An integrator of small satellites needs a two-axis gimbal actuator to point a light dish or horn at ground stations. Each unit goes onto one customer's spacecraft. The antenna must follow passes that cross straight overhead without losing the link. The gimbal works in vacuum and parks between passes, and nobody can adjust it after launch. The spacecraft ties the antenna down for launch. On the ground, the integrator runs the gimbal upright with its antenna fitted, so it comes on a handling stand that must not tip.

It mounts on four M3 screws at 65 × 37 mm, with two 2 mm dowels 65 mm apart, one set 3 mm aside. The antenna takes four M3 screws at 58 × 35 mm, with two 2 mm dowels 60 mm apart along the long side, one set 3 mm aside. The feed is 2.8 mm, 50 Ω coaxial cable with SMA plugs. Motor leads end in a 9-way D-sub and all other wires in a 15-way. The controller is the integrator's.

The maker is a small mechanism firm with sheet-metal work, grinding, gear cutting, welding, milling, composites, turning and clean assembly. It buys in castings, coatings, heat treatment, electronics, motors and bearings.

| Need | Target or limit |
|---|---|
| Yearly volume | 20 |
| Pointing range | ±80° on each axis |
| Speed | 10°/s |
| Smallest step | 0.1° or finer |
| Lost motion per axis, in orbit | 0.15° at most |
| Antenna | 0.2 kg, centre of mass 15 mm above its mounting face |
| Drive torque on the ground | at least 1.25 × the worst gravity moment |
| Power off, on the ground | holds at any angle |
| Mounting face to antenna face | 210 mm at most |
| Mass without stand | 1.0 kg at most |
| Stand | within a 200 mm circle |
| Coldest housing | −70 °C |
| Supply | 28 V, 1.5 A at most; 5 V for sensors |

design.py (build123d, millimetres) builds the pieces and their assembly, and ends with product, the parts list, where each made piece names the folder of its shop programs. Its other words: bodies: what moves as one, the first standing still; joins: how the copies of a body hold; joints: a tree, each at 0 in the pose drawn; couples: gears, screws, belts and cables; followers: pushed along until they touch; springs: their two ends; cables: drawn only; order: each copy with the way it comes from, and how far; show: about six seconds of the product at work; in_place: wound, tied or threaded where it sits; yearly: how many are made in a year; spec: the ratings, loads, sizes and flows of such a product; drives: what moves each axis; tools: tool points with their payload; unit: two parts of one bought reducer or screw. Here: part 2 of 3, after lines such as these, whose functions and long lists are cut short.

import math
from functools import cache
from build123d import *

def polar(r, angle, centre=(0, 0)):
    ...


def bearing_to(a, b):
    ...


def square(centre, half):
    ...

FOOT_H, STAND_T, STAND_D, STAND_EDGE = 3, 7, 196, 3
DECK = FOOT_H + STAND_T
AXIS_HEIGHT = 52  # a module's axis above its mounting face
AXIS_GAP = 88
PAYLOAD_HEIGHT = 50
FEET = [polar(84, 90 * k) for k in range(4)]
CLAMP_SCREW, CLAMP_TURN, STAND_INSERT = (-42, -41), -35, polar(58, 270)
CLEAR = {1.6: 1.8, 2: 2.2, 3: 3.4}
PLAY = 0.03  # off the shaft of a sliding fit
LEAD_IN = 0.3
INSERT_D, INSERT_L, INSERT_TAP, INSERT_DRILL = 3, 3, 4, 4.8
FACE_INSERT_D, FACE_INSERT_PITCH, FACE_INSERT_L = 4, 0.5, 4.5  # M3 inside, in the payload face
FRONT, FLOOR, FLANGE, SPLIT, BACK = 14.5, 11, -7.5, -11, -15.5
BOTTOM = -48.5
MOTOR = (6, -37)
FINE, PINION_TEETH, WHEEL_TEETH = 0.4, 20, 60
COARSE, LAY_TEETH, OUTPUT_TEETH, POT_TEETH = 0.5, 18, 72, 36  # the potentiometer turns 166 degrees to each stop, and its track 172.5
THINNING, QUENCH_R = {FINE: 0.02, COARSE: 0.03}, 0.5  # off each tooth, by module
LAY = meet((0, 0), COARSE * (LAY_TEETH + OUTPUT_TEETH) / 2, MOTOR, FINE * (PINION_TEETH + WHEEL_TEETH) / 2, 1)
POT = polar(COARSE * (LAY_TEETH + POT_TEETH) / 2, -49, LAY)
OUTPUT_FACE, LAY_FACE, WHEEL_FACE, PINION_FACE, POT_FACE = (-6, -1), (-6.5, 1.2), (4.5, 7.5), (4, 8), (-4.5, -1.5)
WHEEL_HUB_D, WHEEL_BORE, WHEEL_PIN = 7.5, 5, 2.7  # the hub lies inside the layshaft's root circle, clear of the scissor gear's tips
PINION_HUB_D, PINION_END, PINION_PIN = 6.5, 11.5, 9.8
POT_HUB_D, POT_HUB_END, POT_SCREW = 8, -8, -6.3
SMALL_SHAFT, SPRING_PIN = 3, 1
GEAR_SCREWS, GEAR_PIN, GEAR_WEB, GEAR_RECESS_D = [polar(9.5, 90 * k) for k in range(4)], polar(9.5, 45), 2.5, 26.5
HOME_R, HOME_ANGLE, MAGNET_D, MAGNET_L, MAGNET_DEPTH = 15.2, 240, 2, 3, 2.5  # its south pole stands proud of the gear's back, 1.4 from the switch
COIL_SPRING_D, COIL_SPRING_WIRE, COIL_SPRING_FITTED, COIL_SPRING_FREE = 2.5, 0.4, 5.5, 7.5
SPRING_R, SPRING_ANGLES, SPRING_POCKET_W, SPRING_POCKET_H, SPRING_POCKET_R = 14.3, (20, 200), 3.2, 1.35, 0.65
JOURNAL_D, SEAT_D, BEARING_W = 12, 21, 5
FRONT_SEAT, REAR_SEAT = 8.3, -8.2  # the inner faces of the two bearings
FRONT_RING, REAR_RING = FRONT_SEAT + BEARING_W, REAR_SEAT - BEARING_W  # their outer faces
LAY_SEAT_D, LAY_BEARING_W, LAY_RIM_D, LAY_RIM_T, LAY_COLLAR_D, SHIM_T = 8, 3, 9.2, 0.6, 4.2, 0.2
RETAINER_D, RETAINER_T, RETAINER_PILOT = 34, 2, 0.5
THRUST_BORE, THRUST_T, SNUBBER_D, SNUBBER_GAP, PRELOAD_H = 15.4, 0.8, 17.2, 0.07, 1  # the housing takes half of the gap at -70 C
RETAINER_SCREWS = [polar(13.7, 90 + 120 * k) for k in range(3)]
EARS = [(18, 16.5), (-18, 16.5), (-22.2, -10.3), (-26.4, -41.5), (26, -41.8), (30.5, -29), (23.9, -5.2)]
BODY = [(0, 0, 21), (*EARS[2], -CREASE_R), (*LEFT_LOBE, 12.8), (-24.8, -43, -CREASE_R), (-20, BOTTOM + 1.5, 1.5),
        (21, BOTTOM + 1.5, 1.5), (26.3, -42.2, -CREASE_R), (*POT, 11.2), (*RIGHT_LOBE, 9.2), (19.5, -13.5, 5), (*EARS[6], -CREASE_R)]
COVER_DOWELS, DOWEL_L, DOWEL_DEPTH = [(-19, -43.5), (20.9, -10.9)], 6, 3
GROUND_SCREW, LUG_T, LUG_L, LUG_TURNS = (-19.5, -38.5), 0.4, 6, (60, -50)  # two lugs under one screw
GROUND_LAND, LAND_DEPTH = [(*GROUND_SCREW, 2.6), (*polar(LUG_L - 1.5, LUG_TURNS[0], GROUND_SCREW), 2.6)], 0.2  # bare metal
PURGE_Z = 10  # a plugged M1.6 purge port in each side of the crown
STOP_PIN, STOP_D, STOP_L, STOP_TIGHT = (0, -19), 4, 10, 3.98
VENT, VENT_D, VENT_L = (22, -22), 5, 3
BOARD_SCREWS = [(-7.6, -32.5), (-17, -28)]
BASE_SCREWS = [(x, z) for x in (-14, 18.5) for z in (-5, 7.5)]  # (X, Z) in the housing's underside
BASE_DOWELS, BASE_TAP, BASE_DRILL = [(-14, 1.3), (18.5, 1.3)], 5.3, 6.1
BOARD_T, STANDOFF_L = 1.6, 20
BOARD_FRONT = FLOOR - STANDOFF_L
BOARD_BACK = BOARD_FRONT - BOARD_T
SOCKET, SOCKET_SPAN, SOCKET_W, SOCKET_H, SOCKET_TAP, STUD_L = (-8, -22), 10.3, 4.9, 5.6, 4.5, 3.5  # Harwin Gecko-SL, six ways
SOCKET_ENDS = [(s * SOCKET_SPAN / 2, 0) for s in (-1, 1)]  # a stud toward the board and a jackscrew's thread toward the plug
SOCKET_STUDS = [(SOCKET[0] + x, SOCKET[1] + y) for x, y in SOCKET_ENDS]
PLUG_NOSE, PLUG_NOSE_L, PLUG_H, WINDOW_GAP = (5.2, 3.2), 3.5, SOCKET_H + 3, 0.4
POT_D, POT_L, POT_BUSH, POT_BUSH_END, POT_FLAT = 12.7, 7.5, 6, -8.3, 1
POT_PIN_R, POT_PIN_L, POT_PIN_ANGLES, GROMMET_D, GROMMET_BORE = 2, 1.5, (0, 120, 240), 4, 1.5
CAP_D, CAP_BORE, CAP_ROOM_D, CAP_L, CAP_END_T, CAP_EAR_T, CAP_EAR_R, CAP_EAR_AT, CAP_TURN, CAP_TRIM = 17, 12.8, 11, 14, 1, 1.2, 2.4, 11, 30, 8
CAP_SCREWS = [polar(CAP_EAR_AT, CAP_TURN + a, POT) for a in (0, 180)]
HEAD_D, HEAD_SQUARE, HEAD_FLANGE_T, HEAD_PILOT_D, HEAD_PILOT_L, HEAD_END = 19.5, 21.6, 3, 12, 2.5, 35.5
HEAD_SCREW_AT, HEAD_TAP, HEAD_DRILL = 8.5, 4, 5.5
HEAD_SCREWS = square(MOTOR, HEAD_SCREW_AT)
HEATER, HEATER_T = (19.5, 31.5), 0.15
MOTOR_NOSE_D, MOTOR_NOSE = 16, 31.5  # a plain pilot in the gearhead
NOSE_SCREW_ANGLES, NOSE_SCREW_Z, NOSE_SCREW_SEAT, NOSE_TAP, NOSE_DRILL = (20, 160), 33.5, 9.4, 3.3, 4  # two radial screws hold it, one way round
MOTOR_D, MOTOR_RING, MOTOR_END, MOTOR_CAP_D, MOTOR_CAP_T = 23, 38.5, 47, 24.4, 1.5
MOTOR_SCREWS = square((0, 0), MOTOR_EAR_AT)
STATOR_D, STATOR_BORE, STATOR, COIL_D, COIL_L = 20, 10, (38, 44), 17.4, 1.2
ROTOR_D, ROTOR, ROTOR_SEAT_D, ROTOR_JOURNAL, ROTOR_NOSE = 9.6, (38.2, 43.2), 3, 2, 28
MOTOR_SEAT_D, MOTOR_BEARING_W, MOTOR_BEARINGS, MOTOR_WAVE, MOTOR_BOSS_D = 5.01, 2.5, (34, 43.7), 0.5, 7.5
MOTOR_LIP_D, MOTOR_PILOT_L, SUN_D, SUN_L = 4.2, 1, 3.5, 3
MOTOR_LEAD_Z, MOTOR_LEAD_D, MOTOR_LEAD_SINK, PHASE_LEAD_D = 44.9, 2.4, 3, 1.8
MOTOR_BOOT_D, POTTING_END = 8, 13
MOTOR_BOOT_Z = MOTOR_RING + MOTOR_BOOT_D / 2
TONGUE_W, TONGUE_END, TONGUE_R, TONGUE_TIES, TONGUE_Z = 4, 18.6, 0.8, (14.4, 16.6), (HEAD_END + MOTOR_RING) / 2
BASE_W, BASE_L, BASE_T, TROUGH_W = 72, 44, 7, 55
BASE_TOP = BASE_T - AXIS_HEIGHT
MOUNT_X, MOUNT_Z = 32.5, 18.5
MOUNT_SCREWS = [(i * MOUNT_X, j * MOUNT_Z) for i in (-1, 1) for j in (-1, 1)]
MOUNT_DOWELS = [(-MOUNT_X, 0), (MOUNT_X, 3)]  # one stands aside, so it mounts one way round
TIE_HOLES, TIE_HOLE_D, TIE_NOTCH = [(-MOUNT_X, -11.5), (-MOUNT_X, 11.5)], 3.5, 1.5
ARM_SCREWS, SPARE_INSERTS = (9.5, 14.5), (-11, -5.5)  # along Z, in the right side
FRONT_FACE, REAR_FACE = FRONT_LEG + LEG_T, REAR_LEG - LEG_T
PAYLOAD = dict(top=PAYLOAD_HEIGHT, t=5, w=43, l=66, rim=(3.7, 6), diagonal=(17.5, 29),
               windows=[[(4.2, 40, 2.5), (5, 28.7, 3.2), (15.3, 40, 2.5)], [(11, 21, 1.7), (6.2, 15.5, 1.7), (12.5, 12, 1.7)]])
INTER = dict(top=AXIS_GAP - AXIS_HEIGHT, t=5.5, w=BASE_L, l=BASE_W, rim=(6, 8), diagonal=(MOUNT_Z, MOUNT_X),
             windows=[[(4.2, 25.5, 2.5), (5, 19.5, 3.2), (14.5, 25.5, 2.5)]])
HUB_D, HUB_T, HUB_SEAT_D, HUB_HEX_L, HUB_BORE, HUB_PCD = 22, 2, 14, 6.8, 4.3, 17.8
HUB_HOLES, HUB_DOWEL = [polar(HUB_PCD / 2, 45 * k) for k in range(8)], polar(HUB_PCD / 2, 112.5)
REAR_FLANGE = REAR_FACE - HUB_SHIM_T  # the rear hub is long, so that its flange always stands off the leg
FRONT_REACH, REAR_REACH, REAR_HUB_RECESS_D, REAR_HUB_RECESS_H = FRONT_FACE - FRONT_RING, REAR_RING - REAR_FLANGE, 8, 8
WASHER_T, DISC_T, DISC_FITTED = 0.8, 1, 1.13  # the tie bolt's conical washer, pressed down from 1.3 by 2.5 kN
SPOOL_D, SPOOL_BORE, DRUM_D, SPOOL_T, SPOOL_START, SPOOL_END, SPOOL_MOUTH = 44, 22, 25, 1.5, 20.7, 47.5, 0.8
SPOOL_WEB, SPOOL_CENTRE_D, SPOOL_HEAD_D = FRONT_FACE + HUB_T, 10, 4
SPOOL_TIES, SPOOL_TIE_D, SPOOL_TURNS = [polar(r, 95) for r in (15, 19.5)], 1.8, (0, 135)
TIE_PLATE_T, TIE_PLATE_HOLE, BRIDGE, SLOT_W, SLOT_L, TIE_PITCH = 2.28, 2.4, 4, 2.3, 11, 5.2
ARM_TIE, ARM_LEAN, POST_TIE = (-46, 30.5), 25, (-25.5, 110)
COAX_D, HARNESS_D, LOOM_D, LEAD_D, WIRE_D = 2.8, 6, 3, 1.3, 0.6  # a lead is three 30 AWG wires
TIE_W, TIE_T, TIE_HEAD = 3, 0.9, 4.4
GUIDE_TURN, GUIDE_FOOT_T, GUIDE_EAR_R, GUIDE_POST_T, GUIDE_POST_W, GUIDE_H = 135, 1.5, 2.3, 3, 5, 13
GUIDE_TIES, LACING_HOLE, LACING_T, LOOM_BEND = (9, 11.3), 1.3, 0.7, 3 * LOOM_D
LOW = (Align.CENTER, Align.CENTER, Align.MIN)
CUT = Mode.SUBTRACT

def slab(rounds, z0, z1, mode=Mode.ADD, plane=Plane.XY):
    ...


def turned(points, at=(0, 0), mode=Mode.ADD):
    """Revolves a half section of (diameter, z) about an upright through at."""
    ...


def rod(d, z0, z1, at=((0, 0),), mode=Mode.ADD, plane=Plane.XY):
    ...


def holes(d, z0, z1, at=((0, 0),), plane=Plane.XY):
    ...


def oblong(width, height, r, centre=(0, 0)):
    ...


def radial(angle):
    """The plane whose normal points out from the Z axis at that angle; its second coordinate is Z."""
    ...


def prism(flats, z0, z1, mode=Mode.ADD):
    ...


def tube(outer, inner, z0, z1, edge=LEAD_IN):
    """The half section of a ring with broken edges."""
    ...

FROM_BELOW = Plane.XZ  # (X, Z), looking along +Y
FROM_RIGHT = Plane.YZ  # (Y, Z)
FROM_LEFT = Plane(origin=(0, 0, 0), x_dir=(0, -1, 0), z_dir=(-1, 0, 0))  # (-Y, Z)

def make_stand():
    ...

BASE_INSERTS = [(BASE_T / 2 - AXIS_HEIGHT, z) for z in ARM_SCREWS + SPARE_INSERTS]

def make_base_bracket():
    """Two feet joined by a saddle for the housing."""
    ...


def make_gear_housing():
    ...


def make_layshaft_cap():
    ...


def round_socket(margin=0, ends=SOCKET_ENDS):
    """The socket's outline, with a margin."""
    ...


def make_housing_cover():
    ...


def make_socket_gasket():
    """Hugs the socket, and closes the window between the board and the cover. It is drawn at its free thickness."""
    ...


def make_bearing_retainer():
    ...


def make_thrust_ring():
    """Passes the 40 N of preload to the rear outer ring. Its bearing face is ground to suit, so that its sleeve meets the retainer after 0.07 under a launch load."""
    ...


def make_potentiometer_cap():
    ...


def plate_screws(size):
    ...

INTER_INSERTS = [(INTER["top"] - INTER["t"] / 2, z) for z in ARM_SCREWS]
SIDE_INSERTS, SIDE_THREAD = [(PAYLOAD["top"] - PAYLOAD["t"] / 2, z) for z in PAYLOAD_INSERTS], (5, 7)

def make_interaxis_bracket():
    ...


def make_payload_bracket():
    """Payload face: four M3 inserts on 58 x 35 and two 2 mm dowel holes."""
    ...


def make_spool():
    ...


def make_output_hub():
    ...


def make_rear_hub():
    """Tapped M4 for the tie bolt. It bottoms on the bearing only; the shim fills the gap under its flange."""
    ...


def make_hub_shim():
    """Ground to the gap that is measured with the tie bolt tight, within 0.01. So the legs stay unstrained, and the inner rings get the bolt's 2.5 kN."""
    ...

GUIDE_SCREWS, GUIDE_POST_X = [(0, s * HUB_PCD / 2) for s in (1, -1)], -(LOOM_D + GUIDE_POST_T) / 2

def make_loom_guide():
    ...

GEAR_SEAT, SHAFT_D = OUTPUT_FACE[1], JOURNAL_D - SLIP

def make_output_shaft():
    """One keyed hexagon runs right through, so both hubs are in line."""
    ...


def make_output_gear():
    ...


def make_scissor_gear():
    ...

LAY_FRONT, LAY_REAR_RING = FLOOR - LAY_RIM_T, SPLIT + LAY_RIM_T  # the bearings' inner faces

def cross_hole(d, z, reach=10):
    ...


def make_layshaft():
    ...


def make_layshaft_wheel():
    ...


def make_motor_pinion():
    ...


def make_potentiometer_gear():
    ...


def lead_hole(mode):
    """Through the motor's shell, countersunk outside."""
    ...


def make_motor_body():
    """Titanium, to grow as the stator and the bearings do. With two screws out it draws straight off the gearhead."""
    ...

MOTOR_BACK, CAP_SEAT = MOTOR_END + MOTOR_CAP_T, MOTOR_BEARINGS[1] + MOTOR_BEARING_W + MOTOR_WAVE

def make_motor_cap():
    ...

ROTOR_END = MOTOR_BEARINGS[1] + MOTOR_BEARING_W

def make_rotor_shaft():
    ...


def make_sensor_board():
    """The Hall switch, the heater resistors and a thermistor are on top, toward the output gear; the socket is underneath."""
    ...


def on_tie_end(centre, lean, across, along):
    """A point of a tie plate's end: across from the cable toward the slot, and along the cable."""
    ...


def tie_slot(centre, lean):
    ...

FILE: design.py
def tie_end(centre, lean, across, along):
    """A corner of that end, 2 mm outside the slot."""
    return (*on_tie_end(centre, lean, BRIDGE / 2 + SLOT_W + 0.5 if across > 0 else 1.5 - BRIDGE / 2, along * (SLOT_L / 2 + 0.5)), 1.5)


ARM_Z, POST_Z = DECK + BASE_T / 2, DECK + AXIS_HEIGHT + INTER_INSERTS[0][0]
ARM_HOLES, POST_HOLES = [(-z, ARM_Z) for z in ARM_SCREWS], [(-z, POST_Z) for z in ARM_SCREWS]
ARM = [(*ARM_HOLES[0], 3.2), tie_end(ARM_TIE, ARM_LEAN, 1, 1), tie_end(ARM_TIE, ARM_LEAN, -1, 1), tie_end(ARM_TIE, ARM_LEAN, -1, -1), (-17, ARM_Z, 3.2)]
POST = [(*POST_HOLES[0], 2.8), (POST_TIE[0] + BRIDGE / 2 + SLOT_W + 5, POST_Z + 5.8, -3), tie_end(POST_TIE, 0, 1, 1), tie_end(POST_TIE, 0, -1, 1),
        (POST_TIE[0] - BRIDGE / 2 + 2.8, POST_Z, 2.8)]


def tie_plate(rounds, slot, screws):
    with BuildPart() as part:
        slab(rounds, 0, TIE_PLATE_T)
        slab(slot, 0, TIE_PLATE_T, CUT)
        holes(TIE_PLATE_HOLE, 0, TIE_PLATE_T, screws)
    return part.part


def make_tie_arm():
    return tie_plate(ARM, tie_slot(ARM_TIE, ARM_LEAN), ARM_HOLES)


def make_tie_post():
    return tie_plate(POST, tie_slot(POST_TIE, 0), POST_HOLES)


# ======== Bought pieces
HEADS = {1.6: (3, 1.5), 2: (3.8, 1.5), 3: (5.5, 2.5), 4: (7, 3)}  # head diameter, key


@cache
def cap_screw(d, length):
    """ISO 4762."""
    head, key = HEADS[d]
    with BuildPart() as part:
        turned([(0, -length), (0.76 * d, -length), (d, 0.12 * d - length), (d, 0), (head, 0), (head, 0.9 * d), (head - 0.15 * d, d), (0, d)])
        prism(key, 0.45 * d, d, CUT)
    return part.part


@cache
def flat_screw(d, length):
    """ISO 10642."""
    head = 2.24 * d
    with BuildPart() as part:
        turned([(0, -length), (0.8 * d, -length), (d, 0.1 * d - length), (d, (d - head) / 2), (head, 0), (0, 0)])
        prism(0.65 * d, -0.44 * d, 0, CUT)
    return part.part


def set_screw(d, length):
    """ISO 4026."""
    with BuildPart() as part:
        turned([(0, -length), (0.75 * d, -length), (d, d / 8 - length), (d, 0), (0, 0)])
        prism(0.45 * d, -0.4 * length, 0, CUT)
    return part.part


def make_conical_washer():
    """DIN 6796 M4, at its fitted height."""
    with BuildPart() as part:
        turned([(9, 0), (9, DISC_T), (4.3, DISC_FITTED), (4.3, DISC_FITTED - DISC_T)])
    return part.part


@cache
def pin(d, length):
    """ISO 2338 dowel."""
    with BuildPart() as part:
        turned([(0, 0), (0.8 * d, 0), (d, 0.1 * d), (d, length - 0.1 * d), (0.8 * d, length), (0, length)])
    return part.part


@cache
def ring(outer, inner, length, edge=0):
    with BuildPart() as part:
        turned(tube(outer, inner, 0, length, edge) if edge else [(inner, 0), (outer, 0), (outer, length), (inner, length)])
    return part.part


@cache
def hexagon(flats, bore, length):
    with BuildPart() as part:
        prism(flats, 0, length)
        turned(tube(flats * 1.16, bore, 0, length, flats * 0.06), mode=Mode.INTERSECT)
    return part.part


BALL_D, BALL_R, BALLS = 2.4, 8.25, 14


def make_output_inner_ring():
    with BuildPart() as part:
        turned(tube(14.9, JOURNAL_D, 0, BEARING_W, 0.2))
        with Locations((0, 0, BEARING_W / 2)):
            Torus(BALL_R, BALL_D / 2 + 0.03, mode=CUT)
    return part.part


def make_output_outer_ring():
    """With its balls and shields."""
    with BuildPart() as part:
        turned(tube(SEAT_D, 18.2, 0, BEARING_W, 0.2))
        for z in (0.3, BEARING_W - 0.5):
            turned([(15.4, z), (19, z), (19, z + 0.2), (15.4, z + 0.2)])
        with Locations((0, 0, BEARING_W / 2)), PolarLocations(BALL_R, BALLS):
            Sphere(BALL_D / 2, rotation=(0, 90, 0))
    return part.part


def ring_terminal():
    """For M2. Its crimp barrel lies along +X."""
    with BuildPart() as part:
        slab([(0, 0, 2.2), (LUG_L - 1, 0, 1)], 0, LUG_T)
        rod(1.8, LUG_L - 3, LUG_L, [(0, 0.9)], plane=FROM_RIGHT)
        holes(0.9, LUG_L - 3, LUG_L, [(0, 0.9)], FROM_RIGHT)
        holes(CLEAR[2], 0, LUG_T)
    return part.part


def make_flanged_outer_ring():
    with BuildPart() as part:
        turned([(4.7, 0), (LAY_RIM_D, 0), (LAY_RIM_D, LAY_RIM_T), (LAY_SEAT_D, LAY_RIM_T), (LAY_SEAT_D, LAY_BEARING_W - 0.15),
                (LAY_SEAT_D - 0.3, LAY_BEARING_W), (4.7, LAY_BEARING_W)])
    return part.part


def wave_spring(outer, inner, height, t):
    """Drawn at its fitted height."""
    rise = (height - t) / 2
    crests = [(outer * (k - 4) / 7, rise * (1 - math.cos(k * math.pi / 2))) for k in range(9)]
    with BuildPart() as part:
        with BuildSketch(Plane.XZ):
            with BuildLine():
                under = Spline(*crests, tangents=((1, 0), (1, 0)))
                over = Spline(*[(x, z + t) for x, z in crests], tangents=((1, 0), (1, 0)))
                Line(under @ 0, over @ 0)
                Line(under @ 1, over @ 1)
            make_face()
        extrude(amount=outer, both=True)
        turned([(inner, -1), (outer, -1), (outer, height + 1), (inner, height + 1)], mode=Mode.INTERSECT)
    return part.part


def make_grommet():
    with BuildPart() as part:
        turned([(GROMMET_BORE, -0.8), (5.5, -0.8), (5.5, 0), (GROMMET_D, 0), (GROMMET_D, CAP_END_T), (5.5, CAP_END_T), (4.6, CAP_END_T + 0.6), (GROMMET_BORE, CAP_END_T + 0.6)])
    return part.part


def plug_nose(margin, mode):
    """The contact block, with its key."""
    length, width = PLUG_NOSE
    slab(oblong(length + 2 * margin, width + 2 * margin, 0.3), SOCKET_H - PLUG_NOSE_L - margin, SOCKET_H, mode)
    slab(oblong(1.2 + 2 * margin, 0.8 + 2 * margin, 0.2, (0, width / 2)), SOCKET_H - PLUG_NOSE_L - margin, SOCKET_H, mode)


def make_socket():
    with BuildPart() as part:
        slab(round_socket(), 0, SOCKET_H)
        rod(2, -STUD_L, 0, SOCKET_ENDS)
        holes(2, SOCKET_H - SOCKET_TAP, SOCKET_H, SOCKET_ENDS)
        plug_nose(0.05, CUT)
    return part.part


def make_socket_plug():
    with BuildPart() as part:
        slab(round_socket(), SOCKET_H, PLUG_H)
        plug_nose(0, Mode.ADD)
        holes(CLEAR[2], SOCKET_H, PLUG_H, SOCKET_ENDS)
    return part.part


def make_lead_potting():
    """Fills the hole round the phase lead, and the gap between the boot's end and the motor's shell."""
    with BuildPart() as part:
        rod(MOTOR_BOOT_D, 0, POTTING_END, [(0, MOTOR_BOOT_Z)], plane=FROM_LEFT)
        holes(MOTOR_D, MOTOR_RING - 1, MOTOR_END)
        lead_hole(Mode.ADD)
        holes(STATOR_D, MOTOR_RING - 1, MOTOR_END)
        holes(PHASE_LEAD_D, 0, POTTING_END, [(0, MOTOR_LEAD_Z)], FROM_LEFT)
    return part.part


def make_gearhead_case():
    with BuildPart() as part:
        slab([(*at, HEAD_SQUARE / 2 - HEAD_SCREW_AT) for at in square((0, 0), HEAD_SCREW_AT)], FRONT, FRONT + HEAD_FLANGE_T)
        turned([(0, FRONT - HEAD_PILOT_L), (HEAD_PILOT_D - 0.6, FRONT - HEAD_PILOT_L), (HEAD_PILOT_D - 0.02, FRONT - HEAD_PILOT_L + LEAD_IN),
                (HEAD_PILOT_D - 0.02, FRONT), (0, FRONT)])
        rod(HEAD_D, FRONT, HEAD_END)
        holes(SMALL_SHAFT + 0.04, FRONT - HEAD_PILOT_L, HEAD_END)
        holes(15, 19, HEAD_END)
        holes(MOTOR_NOSE_D, MOTOR_NOSE - 0.3, HEAD_END)
        for angle in NOSE_SCREW_ANGLES:
            holes(CLEAR[1.6], 0, HEAD_D, [(0, NOSE_SCREW_Z)], radial(angle))
            holes(3.3, NOSE_SCREW_SEAT, HEAD_D, [(0, NOSE_SCREW_Z)], radial(angle))
        holes(CLEAR[2], FRONT, FRONT + HEAD_FLANGE_T, square((0, 0), HEAD_SCREW_AT))
    return part.part


def make_gearhead_output():
    with BuildPart() as part:
        rod(SMALL_SHAFT - 0.01, PINION_FACE[0], ROTOR_NOSE - 1)
        sun = SUN_D + 0.2
        planet = (14.8 - sun) / 2
        for z in (19.1, ROTOR_NOSE - 2.5):
            rod(13, z, z + 2)
            rod(planet, z + 2, z + 2 + 3.4, [polar((sun + planet) / 2, 120 * k) for k in range(3)])
        cross_hole(SPRING_PIN, PINION_PIN)
    return part.part


def make_stator():
    with BuildPart() as part:
        rod(STATOR_D - 0.04, *STATOR)
        holes(STATOR_BORE, *STATOR)
        for k in range(8):  # end turns of the coils
            coil = [(*polar(COIL_D / 2 - 1.5, 45 * k + s * 9), 1.5) for s in (-1, 1)]
            slab(coil, STATOR[0] - COIL_L, STATOR[1] + COIL_L)
    return part.part


def make_potentiometer():
    with BuildPart() as part:
        rod(POT_D, BACK - POT_L, BACK)
        rod(POT_BUSH, BACK, POT_BUSH_END)
        rod(0.8, BACK - POT_L - POT_PIN_L, BACK - POT_L, [polar(POT_PIN_R, angle) for angle in POT_PIN_ANGLES])
        holes(SMALL_SHAFT + 0.04, BACK - 5, POT_BUSH_END)
    return part.part


def make_potentiometer_shaft():
    with BuildPart() as part:
        rod(SMALL_SHAFT - 0.02, BACK - 4.95, POT_FACE[1])
        with Locations((POT_FLAT, 0, POT_HUB_END)):
            Box(2, 4, 8, align=(Align.MIN, Align.CENTER, Align.MIN), mode=CUT)
    return part.part


def make_rubber_foot():
    with BuildPart() as part:
        turned([(0, -FOOT_H), (10, -FOOT_H), (12, 0), (0, 0)])
    return part.part


def make_thermistor():
    with BuildPart() as part:
        with Locations((HEAD_D / 2, 0, 0)):
            Box(2.4, 2.4, 4, align=LOW)
        holes(HEAD_D + 2 * HEATER_T + 0.08, 0, 4)
    return part.part


def cable_tie(inside, head):
    """A band round the outline, with its head at (x, y)."""
    with BuildPart() as part:
        slab([(x, y, r + TIE_T) for x, y, r in inside], -TIE_W / 2, TIE_W / 2)
        slab([(*at, 1) for at in square(head, TIE_HEAD / 2 - 1)], -TIE_HEAD / 2, TIE_HEAD / 2)
        slab(inside, -TIE_HEAD, TIE_HEAD, CUT)
    return part.part


def make_coax_tie():
    """Round the bridge of a tie plate, and the cable that lies on it."""
    bridge = [(BRIDGE / 2, TIE_PLATE_T, 0.02), (0, TIE_PLATE_T + COAX_D / 2, COAX_D / 2), (-BRIDGE / 2, TIE_PLATE_T, 0.02), (-BRIDGE / 2, 0, 0.02), (BRIDGE / 2, 0, 0.02)]
    return cable_tie(bridge, (-BRIDGE / 2 - 1.2, TIE_PLATE_T + 2))


HARNESS_AT = (-BASE_W / 2 - HARNESS_D / 2 - 0.2, BASE_T / 2 - AXIS_HEIGHT + 0.5)


def make_harness_tie(head):
    """Through a foot of the base bracket, and round the harness beside it; its head lies at that angle."""
    inner, low = -MOUNT_X - TIE_HOLE_D / 2 + 1, TIE_NOTCH - AXIS_HEIGHT
    inside = [(inner, low, 0.02), (inner, BASE_TOP, 0.02), (*HARNESS_AT, HARNESS_D / 2 - 0.1)]
    return cable_tie(inside, polar(HARNESS_D / 2 + 2.2, head, HARNESS_AT))


def make_spool_tie():
    """Lacing through the two holes of the flange and round the cable, with its knot and ends outside."""
    a, b, gap = math.hypot(*SPOOL_TIES[0]), math.hypot(*SPOOL_TIES[1]), SPOOL_TIE_D / 2 - 0.5
    inside = [(b - gap - 1, SPOOL_END - 0.9, 1), (a + gap + 1, SPOOL_END - 0.9, 1), (a + gap + 1, SPOOL_END - 3.8, 1), (b - gap - 1, SPOOL_END - 3.8, 1)]
    with BuildPart() as part:
        slab([(x, z, r + 0.8) for x, z, r in inside], -0.5, 0.5, plane=FROM_BELOW)
        slab([(x, z, 0.3) for x, z in ((b - 0.75, SPOOL_END - 0.25), (a + 0.75, SPOOL_END - 0.25), (a + 0.75, SPOOL_END - 4.3), (b - 0.75, SPOOL_END - 4.3))], -1, 1, CUT, FROM_BELOW)
        rod(3, SPOOL_END + 0.2, SPOOL_END + 2, [((a + b) / 2, 0)])
        slab([((a + b) / 2 - 1.5, -9, 0.8), ((a + b) / 2 + 2, 11, 0.8)], SPOOL_END + 0.6, SPOOL_END + 1.4)
    return part.part


def lacing(cable_d, hole_x, post_w):
    """Round a cable on the Z axis, and through a hole in the post that it lies on."""
    front, back, side = -cable_d / 2 - 0.1, hole_x + LACING_T / 2 + 0.1, post_w / 2 - 0.1
    inside = [(0, 0, cable_d / 2), (front, side, 0.1), (back, side, 0.1), (back, -side, 0.1), (front, -side, 0.1)]
    if cable_d > post_w:
        inside = [inside[0], *inside[2:4]]
    with BuildPart() as part:
        slab([(x, y, r + LACING_T) for x, y, r in inside], -0.5, 0.5)
        slab(inside, -1, 1, CUT)
    return part.part


def make_loom_tie():
    return lacing(LOOM_D, GUIDE_POST_X, GUIDE_POST_W)


def make_motor_tie():
    return lacing(MOTOR_BOOT_D, TONGUE_Z - MOTOR_BOOT_Z, TONGUE_W)


TRUNK_D, CLAMP_REACH = 6.5, 7.5


def make_p_clamp():
    """The screw hole is its origin; the cable runs along Y."""
    with BuildPart() as part:
        rod(TRUNK_D + 1.4, -3, 3, [(-CLAMP_REACH, TRUNK_D / 2 + 0.7)], plane=FROM_BELOW)
        slab([(0, 0, 3), (-CLAMP_REACH, 3, 0), (-CLAMP_REACH, -3, 0)], 0, 1.4)
        holes(TRUNK_D - 0.3, -3, 3, [(-CLAMP_REACH, TRUNK_D / 2 + 0.7)], FROM_BELOW)
        holes(CLEAR[3], 0, 1.4)
    return part.part


# D-subminiature, IEC 60807-3: flange width, screw pitch, shell width; then the backshell's rear width. They point along +X.
DSUB = {9: (30.8, 25, 16.9, 18.5), 15: (39.1, 33.3, 25.3, 23)}
DSUB_H, DSUB_AXIS, DSUB_SHELL_H, DSUB_RECESS, BACKSHELL_L, SADDLE_AT = 12.5, 7.5, 8.4, 2, 30.5, -59


def dee(width, height):
    r, lean = 2.6, height * math.tan(math.radians(10)) / 2
    return [(width / 2 - r, height / 2 - r, r), (r - width / 2, height / 2 - r, r), (r + lean - width / 2, r - height / 2, r), (width / 2 - r - lean, r - height / 2, r)]


def make_backshell(ways):
    flange, pitch, shell, rear = DSUB[ways]
    high, screws = DSUB_H + 0.8, [(-19, s * (rear / 2 - 3.2)) for s in (-1, 1)]
    with BuildPart() as part:
        slab(oblong(flange + 0.8, high, 0.6), -14, 0, plane=FROM_RIGHT)
        slab(oblong(rear, high, 0.6), -BACKSHELL_L, -14, plane=FROM_RIGHT)
        rod(11, -BACKSHELL_L - 1, -BACKSHELL_L, plane=FROM_RIGHT)
        rod(2 * DSUB_AXIS, -BACKSHELL_L - 10, -BACKSHELL_L - 1, plane=FROM_RIGHT)
        holes(0.7, -BACKSHELL_L - 7, -BACKSHELL_L - 2.5, [polar(DSUB_AXIS, 7.5 + 15 * k) for k in range(24)], FROM_RIGHT)  # knurl
        for s in (-1, 1):  # clamp arms, saddle screws and jackscrews
            slab([(-BACKSHELL_L - 9, s * 5.5, 1.1), (SADDLE_AT + 1, s * 5, 1.1)], -2, 2)
            rod(2.6, -6.5, 5, [(SADDLE_AT, s * 5.8)])
            rod(4.6, 4.4, 6.2, [(SADDLE_AT, s * 5.8)])
            rod(4.4, -17, -14, [(s * pitch / 2, 0)], plane=FROM_RIGHT)
        slab([(7.2, 0, 1.6), (0, 0, 4.7), (-7.2, 0, 1.6), (0, 0, 4.7)], SADDLE_AT - 2.2, SADDLE_AT + 2.2, plane=FROM_RIGHT)
        slab(oblong(flange + 0.1, DSUB_H + 0.1, 1), -DSUB_RECESS, 0, CUT, FROM_RIGHT)
        slab(oblong(shell + 2, DSUB_H - 1.5, 1), -12.5, 0, CUT, FROM_RIGHT)
        slab(oblong(rear - 11, DSUB_H - 1.5, 1), 1.5 - BACKSHELL_L, 0, CUT, FROM_RIGHT)
        holes(HARNESS_D - 0.2, SADDLE_AT - 3, -14, plane=FROM_RIGHT)
        rod(2.8, -DSUB_RECESS, 2.5, [(s * pitch / 2, 0) for s in (-1, 1)], plane=FROM_RIGHT)
        holes(5.6, high / 2 - 1.6, high / 2, screws)
        rod(4.4, high / 2 - 1.6, high / 2 - 0.1, screws)
        with Locations(*[(*at, high / 2) for at in screws]):
            Box(0.7, 3, 1.6, mode=CUT)
            Box(3, 0.7, 1.6, mode=CUT)
    return part.part


def make_dsub(ways):
    flange, pitch, shell, _ = DSUB[ways]
    with BuildPart() as part:
        slab(oblong(flange, DSUB_H, 1), -DSUB_RECESS, 1 - DSUB_RECESS, plane=FROM_RIGHT)
        slab(dee(shell + 0.9, DSUB_SHELL_H + 0.9), -DSUB_RECESS - 4, 5, plane=FROM_RIGHT)
        slab(dee(shell, DSUB_SHELL_H), -1, 5, CUT, FROM_RIGHT)
        rows = [(2.77 * (k - (count - 1) / 2), z) for count, z in ((ways // 2 + 1, 1.42), (ways // 2, -1.42)) for k in range(count)]
        rod(1, -DSUB_RECESS - 7, 4, rows, plane=FROM_RIGHT)
        holes(3.05, -DSUB_RECESS, 0, [(s * pitch / 2, 0) for s in (-1, 1)], FROM_RIGHT)
    return part.part


def make_dust_cap(ways):
    shell = DSUB[ways][2]
    with BuildPart() as part:
        slab(dee(shell + 2.2, DSUB_SHELL_H + 2.2), 0, 6, plane=FROM_RIGHT)
        slab(oblong(shell + 5, DSUB_SHELL_H + 2.6, 3), 6, 7.2, plane=FROM_RIGHT)  # grip lip
        fillet(part.edges().group_by(Axis.X)[-1], 0.5)
        slab(dee(shell + 0.85, DSUB_SHELL_H + 0.85), 0, 5, CUT, FROM_RIGHT)
    return part.part


# SMA plug, IEC 60169-15: 8 mm hexagon, 1/4-36 thread. It points along +Z from its collar.
SMA_CAP_D, BOOT_L = 9.6, 23


def make_sma_body():
    with BuildPart() as part:
        turned([(COAX_D + 0.1, -7), (4, -7), (4, 0), (7.6, 0), (7.6, 2), (4.6, 2), (4.6, 11), (0, 11), (0, 1), (COAX_D + 0.1, 1)])
    return part.part


def make_sma_nut():
    with BuildPart() as part:
        prism(8, 2, 11)
        rod(8.7, 2, 11, mode=Mode.INTERSECT)
        rod(7.6, 11, 15)
        holes(4.6, 2, 15)
        holes(6.35, 10, 15)
    return part.part


def make_sma_cap():
    with BuildPart() as part:
        rod(SMA_CAP_D, 12, 21)
        fillet(part.edges().group_by(Axis.Z)[-1], 3.8)
        holes(7.35, 12, 15)
        holes(6, 12, 18.5)
    return part.part


def make_sma_boot():
    with BuildPart() as part:
        turned([(COAX_D + 0.1, -BOOT_L), (4, -BOOT_L), (4, -10), (5.4, -8), (5.4, 0), (4, 0), (4, -7), (COAX_D + 0.1, -7)])
    return part.part


# ======== Places
X_AXIS, Y_AXIS = DECK + AXIS_HEIGHT, DECK + AXIS_HEIGHT + AXIS_GAP
LOWER = Pos(0, 0, X_AXIS) * Rot(90, 0, 0)
UPPER = Pos(0, 0, Y_AXIS) * Rot(0, 0, 90) * Rot(90, 0, 0)
MODULES = (LOWER, UPPER)
FLIP, UPWARD, DOWNWARD, RIGHTWARD, LEFTWARD = Rot(0, 180, 0), Rot(-90, 0, 0), Rot(90, 0, 0), Rot(0, 90, 0), Rot(0, -90, 0)


def in_mesh(centre, count, phase, other, other_count):
    """The turn of a gear at other that puts a gap opposite a tooth of the first."""
    line = bearing_to(centre, other)
    return line + 180 + 180 / other_count - (phase - line) * count / other_count


# The scissor gear is sprung anticlockwise, and presses the layshaft's teeth against the output gear's
LAY_TURN = in_mesh((0, 0), OUTPUT_TEETH, 0, LAY, LAY_TEETH) - math.degrees(THINNING[COARSE] / (COARSE * LAY_TEETH / 2))
SCISSOR_PLAY = math.degrees(2 * THINNING[COARSE] / (COARSE * OUTPUT_TEETH / 2))
ON_LAY = Pos(*LAY) * Rot(0, 0, LAY_TURN)
ON_PINION = Pos(*MOTOR) * Rot(0, 0, in_mesh(LAY, WHEEL_TEETH, LAY_TURN, MOTOR, PINION_TEETH))
ON_POT = Pos(*POT) * Rot(0, 0, in_mesh(LAY, LAY_TEETH, LAY_TURN, POT, POT_TEETH))
ON_MOTOR = Pos(*MOTOR)
SPOOLS = [m * Rot(0, 0, turn) for m, turn in zip(MODULES, SPOOL_TURNS)]
ON_HUBS = (Pos(0, 0, FRONT_FACE), Pos(0, 0, REAR_FLANGE) * FLIP)
SPRINGS_AT = [Rot(0, 0, angle) * Pos(SPRING_R, -COIL_SPRING_FITTED / 2, GEAR_SEAT) * UPWARD for angle in SPRING_ANGLES]
SOCKET_AT = Pos(*SOCKET, BOARD_BACK) * FLIP
GUIDE_AT = LOWER * ON_HUBS[1] * Pos(0, 0, HUB_T) * Rot(0, 0, GUIDE_TURN)
SHAFT_LUG_AT = UPPER * ON_HUBS[1] * Pos(*HUB_HOLES[1], HUB_T) * Rot(0, 0, bearing_to(HUB_HOLES[1], (0, 0)))
COVER_LUGS_AT = [Pos(*GROUND_SCREW, BACK + LAND_DEPTH - k * LUG_T) * Rot(0, 0, turn + 180) * FLIP for k, turn in enumerate(LUG_TURNS)]
ARM_X, POST_X = BASE_W / 2, INTER["w"] / 2
DSUB_AT = {15: Pos(202.5, -143, DSUB_AXIS) * Rot(0, 0, -3), 9: Pos(207, -104.5, DSUB_AXIS) * Rot(0, 0, 8)}
SMA_AT = [Plane((190, -28.5, SMA_CAP_D / 2), z_dir=(*polar(1, 20), 0)).location, Plane((40, -23.3, 177.5), z_dir=(0, -0.08, 1)).location]
CLAMP_AT = Pos(*CLAMP_SCREW, DECK) * Rot(0, 0, CLAMP_TURN)
LABEL_AT = Plane((111, -42, 10.5), z_dir=(1, -0.03, -0.1)).location
LABEL_L = 30


def twice(piece, *places):
    """The copies of both modules, the lower one's first."""
    return [m * place * piece for m in MODULES for place in places or [Location()]]


def at(points, z, turn=Location()):
    return [Pos(*p, z) * turn for p in points]


def in_plan(points, y, turn):
    return [Pos(x, y, z) * turn for x, z in points]

def coax_ties(x, centre, lean):
    along = (0, *polar(1, 90 + lean))
    return [Plane((x, *on_tie_end(centre, lean, 0, s * TIE_PITCH / 2)), x_dir=(0, *polar(1, lean)), z_dir=[-v for v in along]).location for s in (-1, 1)]


if __name__ == "__main__":
    foot_tie, waist_tie = make_harness_tie(115), make_harness_tie(195)
    coax_tie, insert, foot = make_coax_tie(), ring(INSERT_D, 2, INSERT_L), make_rubber_foot()
    spool, m3_washer, lug, loom_tie = make_spool(), ring(7, 3.2, 0.5), ring_terminal(), make_loom_tie()
    sma = [make_sma_body(), make_sma_nut(), make_sma_cap(), make_sma_boot()]
    main_inner, main_outer = make_output_inner_ring(), make_output_outer_ring()
    main_places = at([(0, 0)], FRONT_SEAT) + at([(0, 0)], REAR_RING)
    lay_places = at([LAY], LAY_FRONT) + at([LAY], LAY_REAR_RING, FLIP)
    motor_places = [ON_MOTOR * Pos(0, 0, z) for z in MOTOR_BEARINGS]
    assembly = Compound(children=[
        Pos(0, 0, FOOT_H) * make_stand(),  # Stand-1
        *[place * foot for place in at(FEET, FOOT_H)],  # Rubber foot
        *twice(make_base_bracket()),  # Base bracket
        *twice(cap_screw(3, 12), *in_plan(MOUNT_SCREWS, BASE_TOP + 0.5, UPWARD)),  # Mounting screw
        *twice(m3_washer, *in_plan(MOUNT_SCREWS, BASE_TOP, UPWARD)),  # Mounting washer
        *twice(pin(2, 8), *in_plan(MOUNT_DOWELS, -AXIS_HEIGHT - 4, UPWARD)),  # Mounting dowel
        *twice(make_gear_housing()),  # Gear housing
        *twice(flat_screw(3, 8), *in_plan(BASE_SCREWS, -AXIS_HEIGHT + 0.04, DOWNWARD)),  # Saddle screw
        *twice(pin(2, DOWEL_L), *at(COVER_DOWELS, SPLIT - DOWEL_DEPTH), *in_plan(BASE_DOWELS, BOTTOM - DOWEL_DEPTH, UPWARD)),  # Housing dowel
        *twice(pin(STOP_D, STOP_L), *at([STOP_PIN], FRONT_SEAT)),  # Stop pin
        *twice(pin(VENT_D, VENT_L), *at([VENT], FRONT + 0.5 - VENT_L)),  # Vent plug
        *twice(set_screw(1.6, 2), *[radial(angle).location * Pos(0, PURGE_Z, BODY[0][2]) for angle in (0, 180)]),  # Purge plug
        *twice(make_housing_cover()),  # Housing cover
        *twice(cap_screw(2, 8), *at(EARS, FLANGE)),  # Cover screw
        *twice(make_output_shaft()),  # Output shaft
        *twice(make_output_gear()),  # Output gear
        *twice(make_scissor_gear(), Rot(0, 0, SCISSOR_PLAY)),  # Scissor gear
        *twice(ring(COIL_SPRING_D, COIL_SPRING_D - 2 * COIL_SPRING_WIRE, COIL_SPRING_FITTED), *SPRINGS_AT),  # Scissor spring
        *twice(cap_screw(2, 5), *at(GEAR_SCREWS, GEAR_SEAT - GEAR_WEB, FLIP)),  # Gear screw
        *twice(ring(2, 1.2, 5), *at([GEAR_PIN], GEAR_SEAT - GEAR_WEB)),  # Gear pin
        *twice(pin(MAGNET_D, MAGNET_L), *at([polar(HOME_R, HOME_ANGLE)], OUTPUT_FACE[0] + MAGNET_DEPTH, FLIP)),  # Home magnet
        *twice(main_inner, *main_places),  # Output bearing inner ring
        *twice(main_outer, *main_places),  # Output bearing outer ring
        *twice(make_thrust_ring(), Pos(0, 0, REAR_RING) * FLIP),  # Thrust ring
        *twice(wave_spring(SEAT_D - 0.3, 17.5, PRELOAD_H, 0.3), Pos(0, 0, BACK + RETAINER_PILOT)),  # Preload spring
        *twice(make_bearing_retainer(), Pos(0, 0, BACK)),  # Bearing retainer
        *twice(flat_screw(2, 6), *at(RETAINER_SCREWS, BACK - RETAINER_T + 0.01, FLIP)),  # Retainer screw
        *twice(make_layshaft(), ON_LAY),  # Layshaft
        *twice(make_layshaft_wheel(), ON_LAY),  # Layshaft wheel
        *twice(ring(SPRING_PIN, 0.6, 8), ON_LAY * Pos(-4, 0, WHEEL_PIN) * RIGHTWARD),  # Wheel pin
        *twice(ring(4.3, SMALL_SHAFT, LAY_BEARING_W, 0.1), *lay_places),  # Layshaft bearing inner ring
        *twice(make_flanged_outer_ring(), *lay_places),  # Layshaft bearing outer ring
        *twice(ring(4.3, SMALL_SHAFT + 0.1, SHIM_T), *at([LAY], LAY_REAR_RING)),  # Layshaft shim
        *twice(make_layshaft_cap(), *at([LAY], FRONT)),  # Layshaft cap
        *twice(make_gearhead_case(), ON_MOTOR),  # Gearhead case
        *twice(make_gearhead_output(), ON_PINION),  # Gearhead output
        *twice(ring(SUN_D, ROTOR_JOURNAL + PLAY, SUN_L), ON_MOTOR * Pos(0, 0, ROTOR_NOSE)),  # Gearhead sun
        *twice(cap_screw(2, 6), *at(HEAD_SCREWS, FRONT + HEAD_FLANGE_T)),  # Gearhead screw
        *twice(make_motor_pinion(), ON_PINION),  # Motor pinion
        *twice(ring(SPRING_PIN, 0.6, 6), ON_PINION * Pos(-3, 0, PINION_PIN) * RIGHTWARD),  # Pinion pin
        *twice(ring(HEAD_D + 2 * HEATER_T + 0.04, HEAD_D + 0.04, HEATER[1] - HEATER[0]), ON_MOTOR * Pos(0, 0, HEATER[0])),  # Foil heater
        *twice(make_thermistor(), ON_MOTOR * Rot(0, 0, 90) * Pos(0, 0, HEATER[0] + 0.2)),  # Thermistor
        *twice(make_motor_body(), ON_MOTOR),  # Motor body
        *twice(cap_screw(1.6, 4), *[ON_MOTOR * radial(angle).location * Pos(0, NOSE_SCREW_Z, NOSE_SCREW_SEAT) for angle in NOSE_SCREW_ANGLES]),  # Motor nose screw
        *twice(make_stator(), ON_MOTOR),  # Stator
        *twice(make_rotor_shaft(), ON_MOTOR),  # Rotor shaft
        *twice(ring(ROTOR_D, ROTOR_SEAT_D + 0.04, ROTOR[1] - ROTOR[0], 0.2), ON_MOTOR * Pos(0, 0, ROTOR[0])),  # Rotor magnet
        *twice(ring(2.9, ROTOR_JOURNAL, MOTOR_BEARING_W, 0.1), *motor_places),  # Motor bearing inner ring
        *twice(ring(5, 3.3, MOTOR_BEARING_W, 0.1), *motor_places),  # Motor bearing outer ring
        *twice(wave_spring(4.9, 3.6, MOTOR_WAVE, 0.05), ON_MOTOR * Pos(0, 0, ROTOR_END)),  # Motor wave washer
        *twice(make_motor_cap(), ON_MOTOR),  # Motor cap
        *twice(cap_screw(1.6, 12), *[ON_MOTOR * place for place in at(MOTOR_SCREWS, MOTOR_BACK)]),  # Motor screw
        *twice(make_lead_potting(), ON_MOTOR),  # Lead potting
        *twice(make_motor_tie(), *[ON_MOTOR * Pos(-x, 0, MOTOR_BOOT_Z) * LEFTWARD for x in TONGUE_TIES]),  # Motor tie
        *twice(make_potentiometer(), Pos(*POT)),  # Potentiometer
        *twice(make_potentiometer_shaft(), ON_POT),  # Potentiometer shaft
        *twice(make_potentiometer_gear(), ON_POT),  # Potentiometer gear
        *twice(set_screw(2, 3), ON_POT * Pos(POT_FLAT + 3, 0, POT_SCREW) * RIGHTWARD),  # Set screw
        *twice(make_potentiometer_cap(), Pos(*POT, BACK) * Rot(0, 0, CAP_TURN) * FLIP),  # Potentiometer cap
        *twice(cap_screw(2, 5), *at(CAP_SCREWS, BACK - CAP_EAR_T, FLIP)),  # Potentiometer cap screw
        *twice(make_sensor_board(), Pos(0, 0, BOARD_BACK)),  # Sensor board
        *twice(make_socket(), SOCKET_AT),  # Harness socket
        *twice(hexagon(4, 2, 1.6), *at(SOCKET_STUDS, BOARD_FRONT)),  # Socket nut
        *twice(make_socket_gasket(), SOCKET_AT),  # Socket gasket
        *twice(make_socket_plug(), SOCKET_AT),  # Harness plug
        *twice(cap_screw(2, 6), *[SOCKET_AT * place for place in at(SOCKET_ENDS, PLUG_H)]),  # Jackscrew
        *twice(hexagon(4, 2, STANDOFF_L), *at(BOARD_SCREWS, BOARD_FRONT)),  # Standoff
        *twice(cap_screw(2, 8), *at(BOARD_SCREWS, FRONT)),  # Standoff screw
        *twice(cap_screw(2, 6), *at(BOARD_SCREWS, BOARD_BACK, FLIP)),  # Board screw
        *twice(make_grommet(), *at([POT], BACK - CAP_L)),  # Grommet
        LOWER * make_interaxis_bracket(),  # Interaxis bracket-1
        UPPER * make_payload_bracket(),  # Payload bracket-1
        *twice(make_output_hub(), ON_HUBS[0]),  # Output hub
        *twice(make_rear_hub(), ON_HUBS[1]),  # Rear hub
        *twice(make_hub_shim(), Pos(0, 0, REAR_FACE) * FLIP),  # Hub shim
        *twice(pin(2, DOWEL_L), *[face * Pos(*HUB_DOWEL, HUB_T - 0.1 - DOWEL_L) for face in ON_HUBS]),  # Hub dowel
        *[face * place * cap_screw(2, 6) for s, m in zip(SPOOLS, MODULES) for face, points in ((s * ON_HUBS[0], HUB_HOLES[1::2]), (m * ON_HUBS[1], HUB_HOLES[::2]))
          for place in at(points, HUB_T)],  # Hub screw
        *twice(ring(9, 4.3, WASHER_T), ON_HUBS[0] * Pos(0, 0, HUB_T)),  # Tie bolt washer
        *twice(make_conical_washer(), ON_HUBS[0] * Pos(0, 0, HUB_T + WASHER_T)),  # Conical washer
        *twice(cap_screw(4, 40), ON_HUBS[0] * Pos(0, 0, HUB_T + WASHER_T + DISC_FITTED)),  # Tie bolt
        SHAFT_LUG_AT * lug,  # Shaft ground lug-1
        SHAFT_LUG_AT * Pos(0, 0, LUG_T) * cap_screw(2, 6),  # Shaft lug screw-1
        *twice(lug, *COVER_LUGS_AT),  # Cover ground lug
        *twice(cap_screw(2, 4), COVER_LUGS_AT[1] * Pos(0, 0, LUG_T)),  # Ground screw
        GUIDE_AT * make_loom_guide(),  # Loom guide-1
        *[GUIDE_AT * place * cap_screw(2, 8) for place in at(GUIDE_SCREWS, GUIDE_FOOT_T)],  # Loom guide screw
        *[GUIDE_AT * Pos(0, 0, z) * loom_tie for z in GUIDE_TIES],  # Loom tie
        *[s * spool for s in SPOOLS],  # Spool
        *[s * place * cap_screw(2, 8) for s in SPOOLS for place in at(HUB_HOLES[::4], SPOOL_WEB + SPOOL_T)],  # Spool screw
        *twice(insert, *[Pos(BASE_W / 2, *p) * LEFTWARD for p in BASE_INSERTS]),  # Thread insert
        *[LOWER * Pos(POST_X, *p) * LEFTWARD * insert for p in INTER_INSERTS],  # Thread insert
        *[UPPER * Pos(s * PAYLOAD["w"] / 2, *p) * turn * insert for s, turn in ((1, LEFTWARD), (-1, RIGHTWARD)) for p in SIDE_INSERTS],  # Thread insert
        Pos(*STAND_INSERT, DECK - INSERT_L) * insert,  # Thread insert
        *[UPPER * place * ring(FACE_INSERT_D, 3, FACE_INSERT_L) for place in in_plan(plate_screws(PAYLOAD), PAYLOAD_HEIGHT, DOWNWARD)],  # Payload insert
        FROM_RIGHT.offset(ARM_X).location * make_tie_arm(),  # Tie arm-1
        FROM_RIGHT.offset(POST_X).location * make_tie_post(),  # Tie post-1
        *[Pos(x + TIE_PLATE_T, *p) * RIGHTWARD * cap_screw(2, 5) for x, points in ((ARM_X, ARM_HOLES), (POST_X, POST_HOLES)) for p in points],  # Tie plate screw
        *[place * coax_tie for place in coax_ties(ARM_X, ARM_TIE, ARM_LEAN) + coax_ties(POST_X, POST_TIE, 0)],  # Coax tie
        *[LOWER * Pos(0, 0, z) * foot_tie for _, z in TIE_HOLES],  # Foot tie
        *[UPPER * Pos(0, 0, z) * waist_tie for _, z in TIE_HOLES],  # Waist tie
        SPOOLS[1] * Rot(0, 0, bearing_to((0, 0), SPOOL_TIES[0])) * make_spool_tie(),  # Spool tie-1
        CLAMP_AT * make_p_clamp(),  # P-clamp-1
        CLAMP_AT * Pos(0, 0, 1.4) * m3_washer,  # Mounting washer
        CLAMP_AT * Pos(0, 0, 1.9) * cap_screw(3, 8),  # Clamp screw-1
        *[place * sma[0] for place in SMA_AT],  # SMA body
        *[place * sma[1] for place in SMA_AT],  # SMA nut
        *[place * sma[2] for place in SMA_AT],  # SMA dust cap
        *[place * sma[3] for place in SMA_AT],  # SMA boot
        LABEL_AT * ring(4.4, COAX_D + 0.1, LABEL_L),  # Marker sleeve-1
        DSUB_AT[9] * make_backshell(9),  # Motor backshell-1
        DSUB_AT[9] * make_dsub(9),  # Motor plug-1
        DSUB_AT[9] * make_dust_cap(9),  # Motor plug cap-1
        DSUB_AT[15] * make_backshell(15),  # Signal backshell-1
        DSUB_AT[15] * make_dsub(15),  # Signal plug-1
        DSUB_AT[15] * make_dust_cap(15),  # Signal plug cap-1
    ])


# ======== The product
CARRIER, LINK, NAME = ("base", "middle"), ("middle", "payload"), ("x", "y")


def point(place, *p):
    return [round(v, 3) for v in (place * Pos(*p)).position]


def way(place, *v):
    return [round(a - b, 3) for a, b in zip(point(place, *v), point(place, 0, 0, 0))]


def of(k, name, each=1):
    """The copies of a piece in module k."""
    return [f"{name}-{k * each + n + 1}" for n in range(each)]


def made(folder, material, finish):
    return {"folder": folder, "material": material, "finish": finish}


def bought(name, finish, material, grams=None, **more):
    return {"bought": name, "finish": finish, "material": material, **({"grams": grams} if grams else {}), **more}


def standard(name):
    return {"bought": name, "finish": "stainless steel"}


def thread(male, d, pitch, z0, z1, centre=(0, 0)):
    return {"male": male, "d": d, "pitch": pitch, "from": [*centre, z0], "to": [*centre, z1]}


BLACK, STEEL, NICKEL, A2 = "black anodised", "stainless steel", "nickel", "stainless steel 304"
AL, AL_STRONG, TITANIUM, GEAR_STEEL, FREE_STEEL = "aluminium 6061-T6", "aluminium 7075-T6", "titanium grade 2", "stainless steel 420", "stainless steel 303"
# Lubricant: PFPE vacuum grease with MoS2, on every tooth flank, the scissor gear's seat, the journals and the hubs' hexagons, and in every bearing;
# an anti-creep film rings each shaft exit. The pinions are 8 HRC harder than their wheels, and the other two gears are of unlike metals
GREASED = "440C, PFPE vacuum grease"
MAIN_BEARING = f"deep groove ball bearing 6801ZZ C3, 12 x 21 x 5, {GREASED}"
LAY_BEARING, MOTOR_BEARING = f"flanged ball bearing MF83ZZ MC5, 3 x 8 x 3, radial play 13 to 20 um, {GREASED}", f"ball bearing MR52ZZ, 2 x 5 x 2.5, {GREASED}"
GEARHEAD = "planetary gearbox 19.5 mm, two stages of 5:1, 0.3 N m, backlash under 0.5 degrees, vacuum greased"
STEPPER = "frameless two-phase stepper motor 20 mm, 15 degree steps, 4.5 mN m running, 10 holding, 3 detent, 20 ohm, 0.25 A a phase"
POTENTIOMETER, SMA = "single-turn potentiometer 10 k, 12.7 mm, 345 degrees, no stops, 5 V, screened for -70 C", "SMA plug 50 ohm for 2.8 mm coaxial cable"
TIE, PLUGS = "cable tie, ETFE, 3 mm", {n: f"D-sub {n}-way plug, 5 A a contact, with EMI backshell and saddle clamp" for n in DSUB}
GECKO = "Harwin Gecko-SL, 6 ways, screw lock, gold contacts, 2 A, -65 to 150 C"

pieces = {
    "Stand": made("stand", A2, STEEL),  # its weight keeps the gimbal from tipping
    "Base bracket": made("base_bracket", AL, BLACK),
    "Gear housing": made("gear_housing", AL, BLACK),
    "Housing cover": made("housing_cover", AL, BLACK),
    "Bearing retainer": made("bearing_retainer", AL, BLACK),
    "Potentiometer cap": made("potentiometer_cap", AL, BLACK),
    "Interaxis bracket": made("interaxis_bracket", AL_STRONG, BLACK),
    "Payload bracket": made("payload_bracket", AL_STRONG, BLACK),
    "Spool": made("spool", AL, BLACK),
    "Tie arm": made("tie_arm", AL_STRONG, BLACK),
    "Tie post": made("tie_post", AL_STRONG, BLACK),
    "Output hub": made("output_hub", AL_STRONG, BLACK),
    "Rear hub": {**made("rear_hub", AL_STRONG, BLACK), "threads": [thread(False, 4, 0.7, -REAR_REACH - HUB_HEX_L, HUB_T - REAR_HUB_RECESS_H)]},
    "Hub shim": made("hub_shim", FREE_STEEL, STEEL),
    "Layshaft cap": made("layshaft_cap", FREE_STEEL, STEEL),
    "Socket gasket": made("socket_gasket", "foam", "grey rubber"),
    "Loom guide": made("loom_guide", AL, BLACK),
    "Thrust ring": made("thrust_ring", FREE_STEEL, STEEL),
    "Output shaft": made("output_shaft", TITANIUM, "titanium"),
    "Output gear": made("output_gear", GEAR_STEEL, STEEL),
    "Scissor gear": made("scissor_gear", "phosphor bronze", "bronze"),
    "Layshaft": made("layshaft", GEAR_STEEL, STEEL),
    "Layshaft wheel": made("layshaft_wheel", GEAR_STEEL, STEEL),
    "Motor pinion": made("motor_pinion", GEAR_STEEL, STEEL),
    "Potentiometer gear": made("potentiometer_gear", AL_STRONG, BLACK),
    "Motor body": made("motor_body", TITANIUM, "titanium"),
    "Motor cap": made("motor_cap", FREE_STEEL, STEEL),
    "Rotor shaft": made("rotor_shaft", FREE_STEEL, STEEL),
    "Sensor board": made("sensor_board", "FR4", "green"),
    "Output bearing inner ring": bought(MAIN_BEARING, STEEL, GEAR_STEEL, 2),
    "Output bearing outer ring": bought(MAIN_BEARING, STEEL, GEAR_STEEL, 4),
    "Layshaft bearing inner ring": bought(LAY_BEARING, STEEL, GEAR_STEEL, 0.2),
    "Layshaft bearing outer ring": bought(LAY_BEARING, STEEL, GEAR_STEEL, 0.6),
    "Motor bearing inner ring": bought(MOTOR_BEARING, STEEL, GEAR_STEEL, 0.05),
    "Motor bearing outer ring": bought(MOTOR_BEARING, STEEL, GEAR_STEEL, 0.15),
    "Preload spring": bought("wave spring 20.7 x 17.5 x 0.3, 17-7PH, free height 1.85, 40 N at 1.0", STEEL, "stainless spring steel 301", flexible=True),
    "Motor wave washer": bought("wave washer 4.9 x 3.6 x 0.05, free height 0.8, 3 N at 0.5", STEEL, "stainless spring steel 301", flexible=True),
    "Layshaft shim": bought("shim washer 3 x 4.3 x 0.2", STEEL, A2),  # chosen from 0.1 to 0.4 to give the end float
    "Scissor spring": bought(f"compression spring, wire {COIL_SPRING_WIRE}, outer {COIL_SPRING_D}, free length {COIL_SPRING_FREE}, 7 active coils, 3.45 N/mm",
                             STEEL, "stainless spring steel 301", 0.06, flexible=True),
    "Conical washer": bought("conical spring washer DIN 6796 M4, free height 1.3", STEEL, "stainless spring steel 301"),
    "Gearhead case": bought(GEARHEAD, STEEL, A2, 27),
    "Gearhead output": bought(GEARHEAD, STEEL, GEAR_STEEL, 7),
    "Gearhead sun": bought(GEARHEAD, STEEL, GEAR_STEEL, 0.2),
    "Stator": bought(STEPPER, "copper", "electrical steel M270-35A", 11),
    "Rotor magnet": bought(STEPPER, "dark grey", "samarium cobalt", 2.7),
    "Potentiometer": bought(POTENTIOMETER, "blue plastic", "PBT-GF30", 4),
    "Potentiometer shaft": bought(POTENTIOMETER, STEEL, A2, 1),
    "Harness socket": bought(f"keyed socket G125-MS10605M2P, {GECKO}", "black plastic", "PA6-GF30", 0.9,
                             threads=[t for end in SOCKET_ENDS for t in (thread(True, 2, 0.4, 0, -STUD_L, end), thread(False, 2, 0.4, SOCKET_H, SOCKET_H - SOCKET_TAP, end))]),
    "Harness plug": bought(f"keyed cable plug, {GECKO}", "black plastic", "PA6-GF30", 0.4),
    "Lead potting": bought("epoxy potting resin, flexible and low-outgassing, poured", "#3a3b40 plastic", "epoxy"),
    "Foil heater": bought("polyimide foil heater 28 V 2 W, switched by the controller from the thermistor", "#7a2a0c plastic", "polyimide", 0.3),
    "Thermistor": bought("thermistor 10 k", "#7a2a0c plastic", "epoxy", 0.1),
    "Home magnet": {"bought": "MAGNET 2x3"},
    "Vent plug": bought("sintered stainless vent disc 5 x 3", STEEL, "sintered stainless steel"),
    "Grommet": bought("grommet for a 4 mm hole", "black rubber", "rubber FKM"),
    "Standoff": bought(f"hexagon standoff M2 x {STANDOFF_L}", "aluminium", AL, threads=[thread(False, 2, 0.4, 0, STANDOFF_L)]),
    "Thread insert": bought("screwed thread insert M2 in M3, 3 long, with thread locker", STEEL, A2, threads=[thread(True, INSERT_D, 0.5, 0, INSERT_L), thread(False, 2, 0.4, 0, INSERT_L)]),
    "Payload insert": bought(f"screwed thread insert M3 in M4 x {FACE_INSERT_PITCH}, {FACE_INSERT_L} long, with thread locker", STEEL, A2,
                             threads=[thread(True, FACE_INSERT_D, FACE_INSERT_PITCH, 0, FACE_INSERT_L), thread(False, 3, 0.5, 0, FACE_INSERT_L)]),
    "Gear pin": bought("spring pin ISO 8752 2 x 5", STEEL, "stainless spring steel 301"),
    "Wheel pin": bought("spring pin ISO 8752 1 x 8", STEEL, "stainless spring steel 301"),
    "Pinion pin": bought("spring pin ISO 8752 1 x 6", STEEL, "stainless spring steel 301"),
    **{name: standard(size) for name, size in {
        "Mounting screw": "ISO4762 M3x12", "Mounting washer": "ISO7089 M3", "Mounting dowel": "ISO2338 2x8", "Saddle screw": "ISO10642 M3x8",
        "Housing dowel": "ISO2338 2x6", "Stop pin": "ISO2338 4x10", "Cover screw": "ISO4762 M2x8", "Gear screw": "ISO4762 M2x5",
        "Retainer screw": "ISO10642 M2x6", "Gearhead screw": "ISO4762 M2x6", "Motor screw": "ISO4762 M1.6x12", "Set screw": "ISO4026 M2x3",
        "Potentiometer cap screw": "ISO4762 M2x5", "Standoff screw": "ISO4762 M2x8", "Board screw": "ISO4762 M2x6", "Hub screw": "ISO4762 M2x6",
        "Tie bolt": "ISO4762 M4x40", "Tie bolt washer": "ISO7089 M4", "Hub dowel": "ISO2338 2x6", "Spool screw": "ISO4762 M2x8",
        "Motor nose screw": "ISO4762 M1.6x4", "Purge plug": "ISO4026 M1.6x2", "Shaft lug screw": "ISO4762 M2x6", "Loom guide screw": "ISO4762 M2x8",
        "Tie plate screw": "ISO4762 M2x5", "Ground screw": "ISO4762 M2x4", "Clamp screw": "ISO4762 M3x8", "Socket nut": "ISO4032 M2", "Jackscrew": "ISO4762 M2x6"}.items()},
    "Shaft ground lug": bought("crimp ring terminal M2", "silver", "copper"),
    "Cover ground lug": bought("crimp ring terminal M2", "silver", "copper"),
    "Rubber foot": {"bought": "FOOT 12x3"},
    "Coax tie": bought(TIE, "#0a9be0 plastic", "ETFE", 0.2),
    **{name: bought(TIE, "#0a9be0 plastic", "ETFE", 0.25) for name in ("Foot tie", "Waist tie")},
    "Spool tie": bought("lacing tape, tied", "white", "PA6", 0.1),
    "Loom tie": bought("lacing tape, tied", "white", "PA6", 0.02),
    "Motor tie": bought("lacing tape, tied", "black plastic", "PA6", 0.03),
    "P-clamp": bought("cable P-clamp 6.5 mm", "black plastic", "PA6"),
    "Marker sleeve": bought("heat-shrink cable marker sleeve", "white plastic", "polyolefin", 0.3),
    "SMA body": bought(SMA, "gold", "brass C360", 2),
    "SMA nut": bought(SMA, STEEL, FREE_STEEL, 2.5),
    "SMA dust cap": bought("SMA dust cap, push-on", "black plastic", "TPE", 0.3),
    "SMA boot": bought("heat-shrink cable boot", "white plastic", "polyolefin", 0.2),
    "Motor backshell": bought(PLUGS[9], NICKEL, AL, 19),
    "Motor plug": bought(PLUGS[9], "gold", "brass C260", 5),
    "Motor plug cap": bought("D-sub 9 dust cap, push-on", "#2b2c31 plastic", "LDPE"),
    "Signal backshell": bought(PLUGS[15], NICKEL, AL, 24),
    "Signal plug": bought(PLUGS[15], "gold", "brass C260", 7),
    "Signal plug cap": bought("D-sub 15 dust cap, push-on", "#2b2c31 plastic", "LDPE"),
}
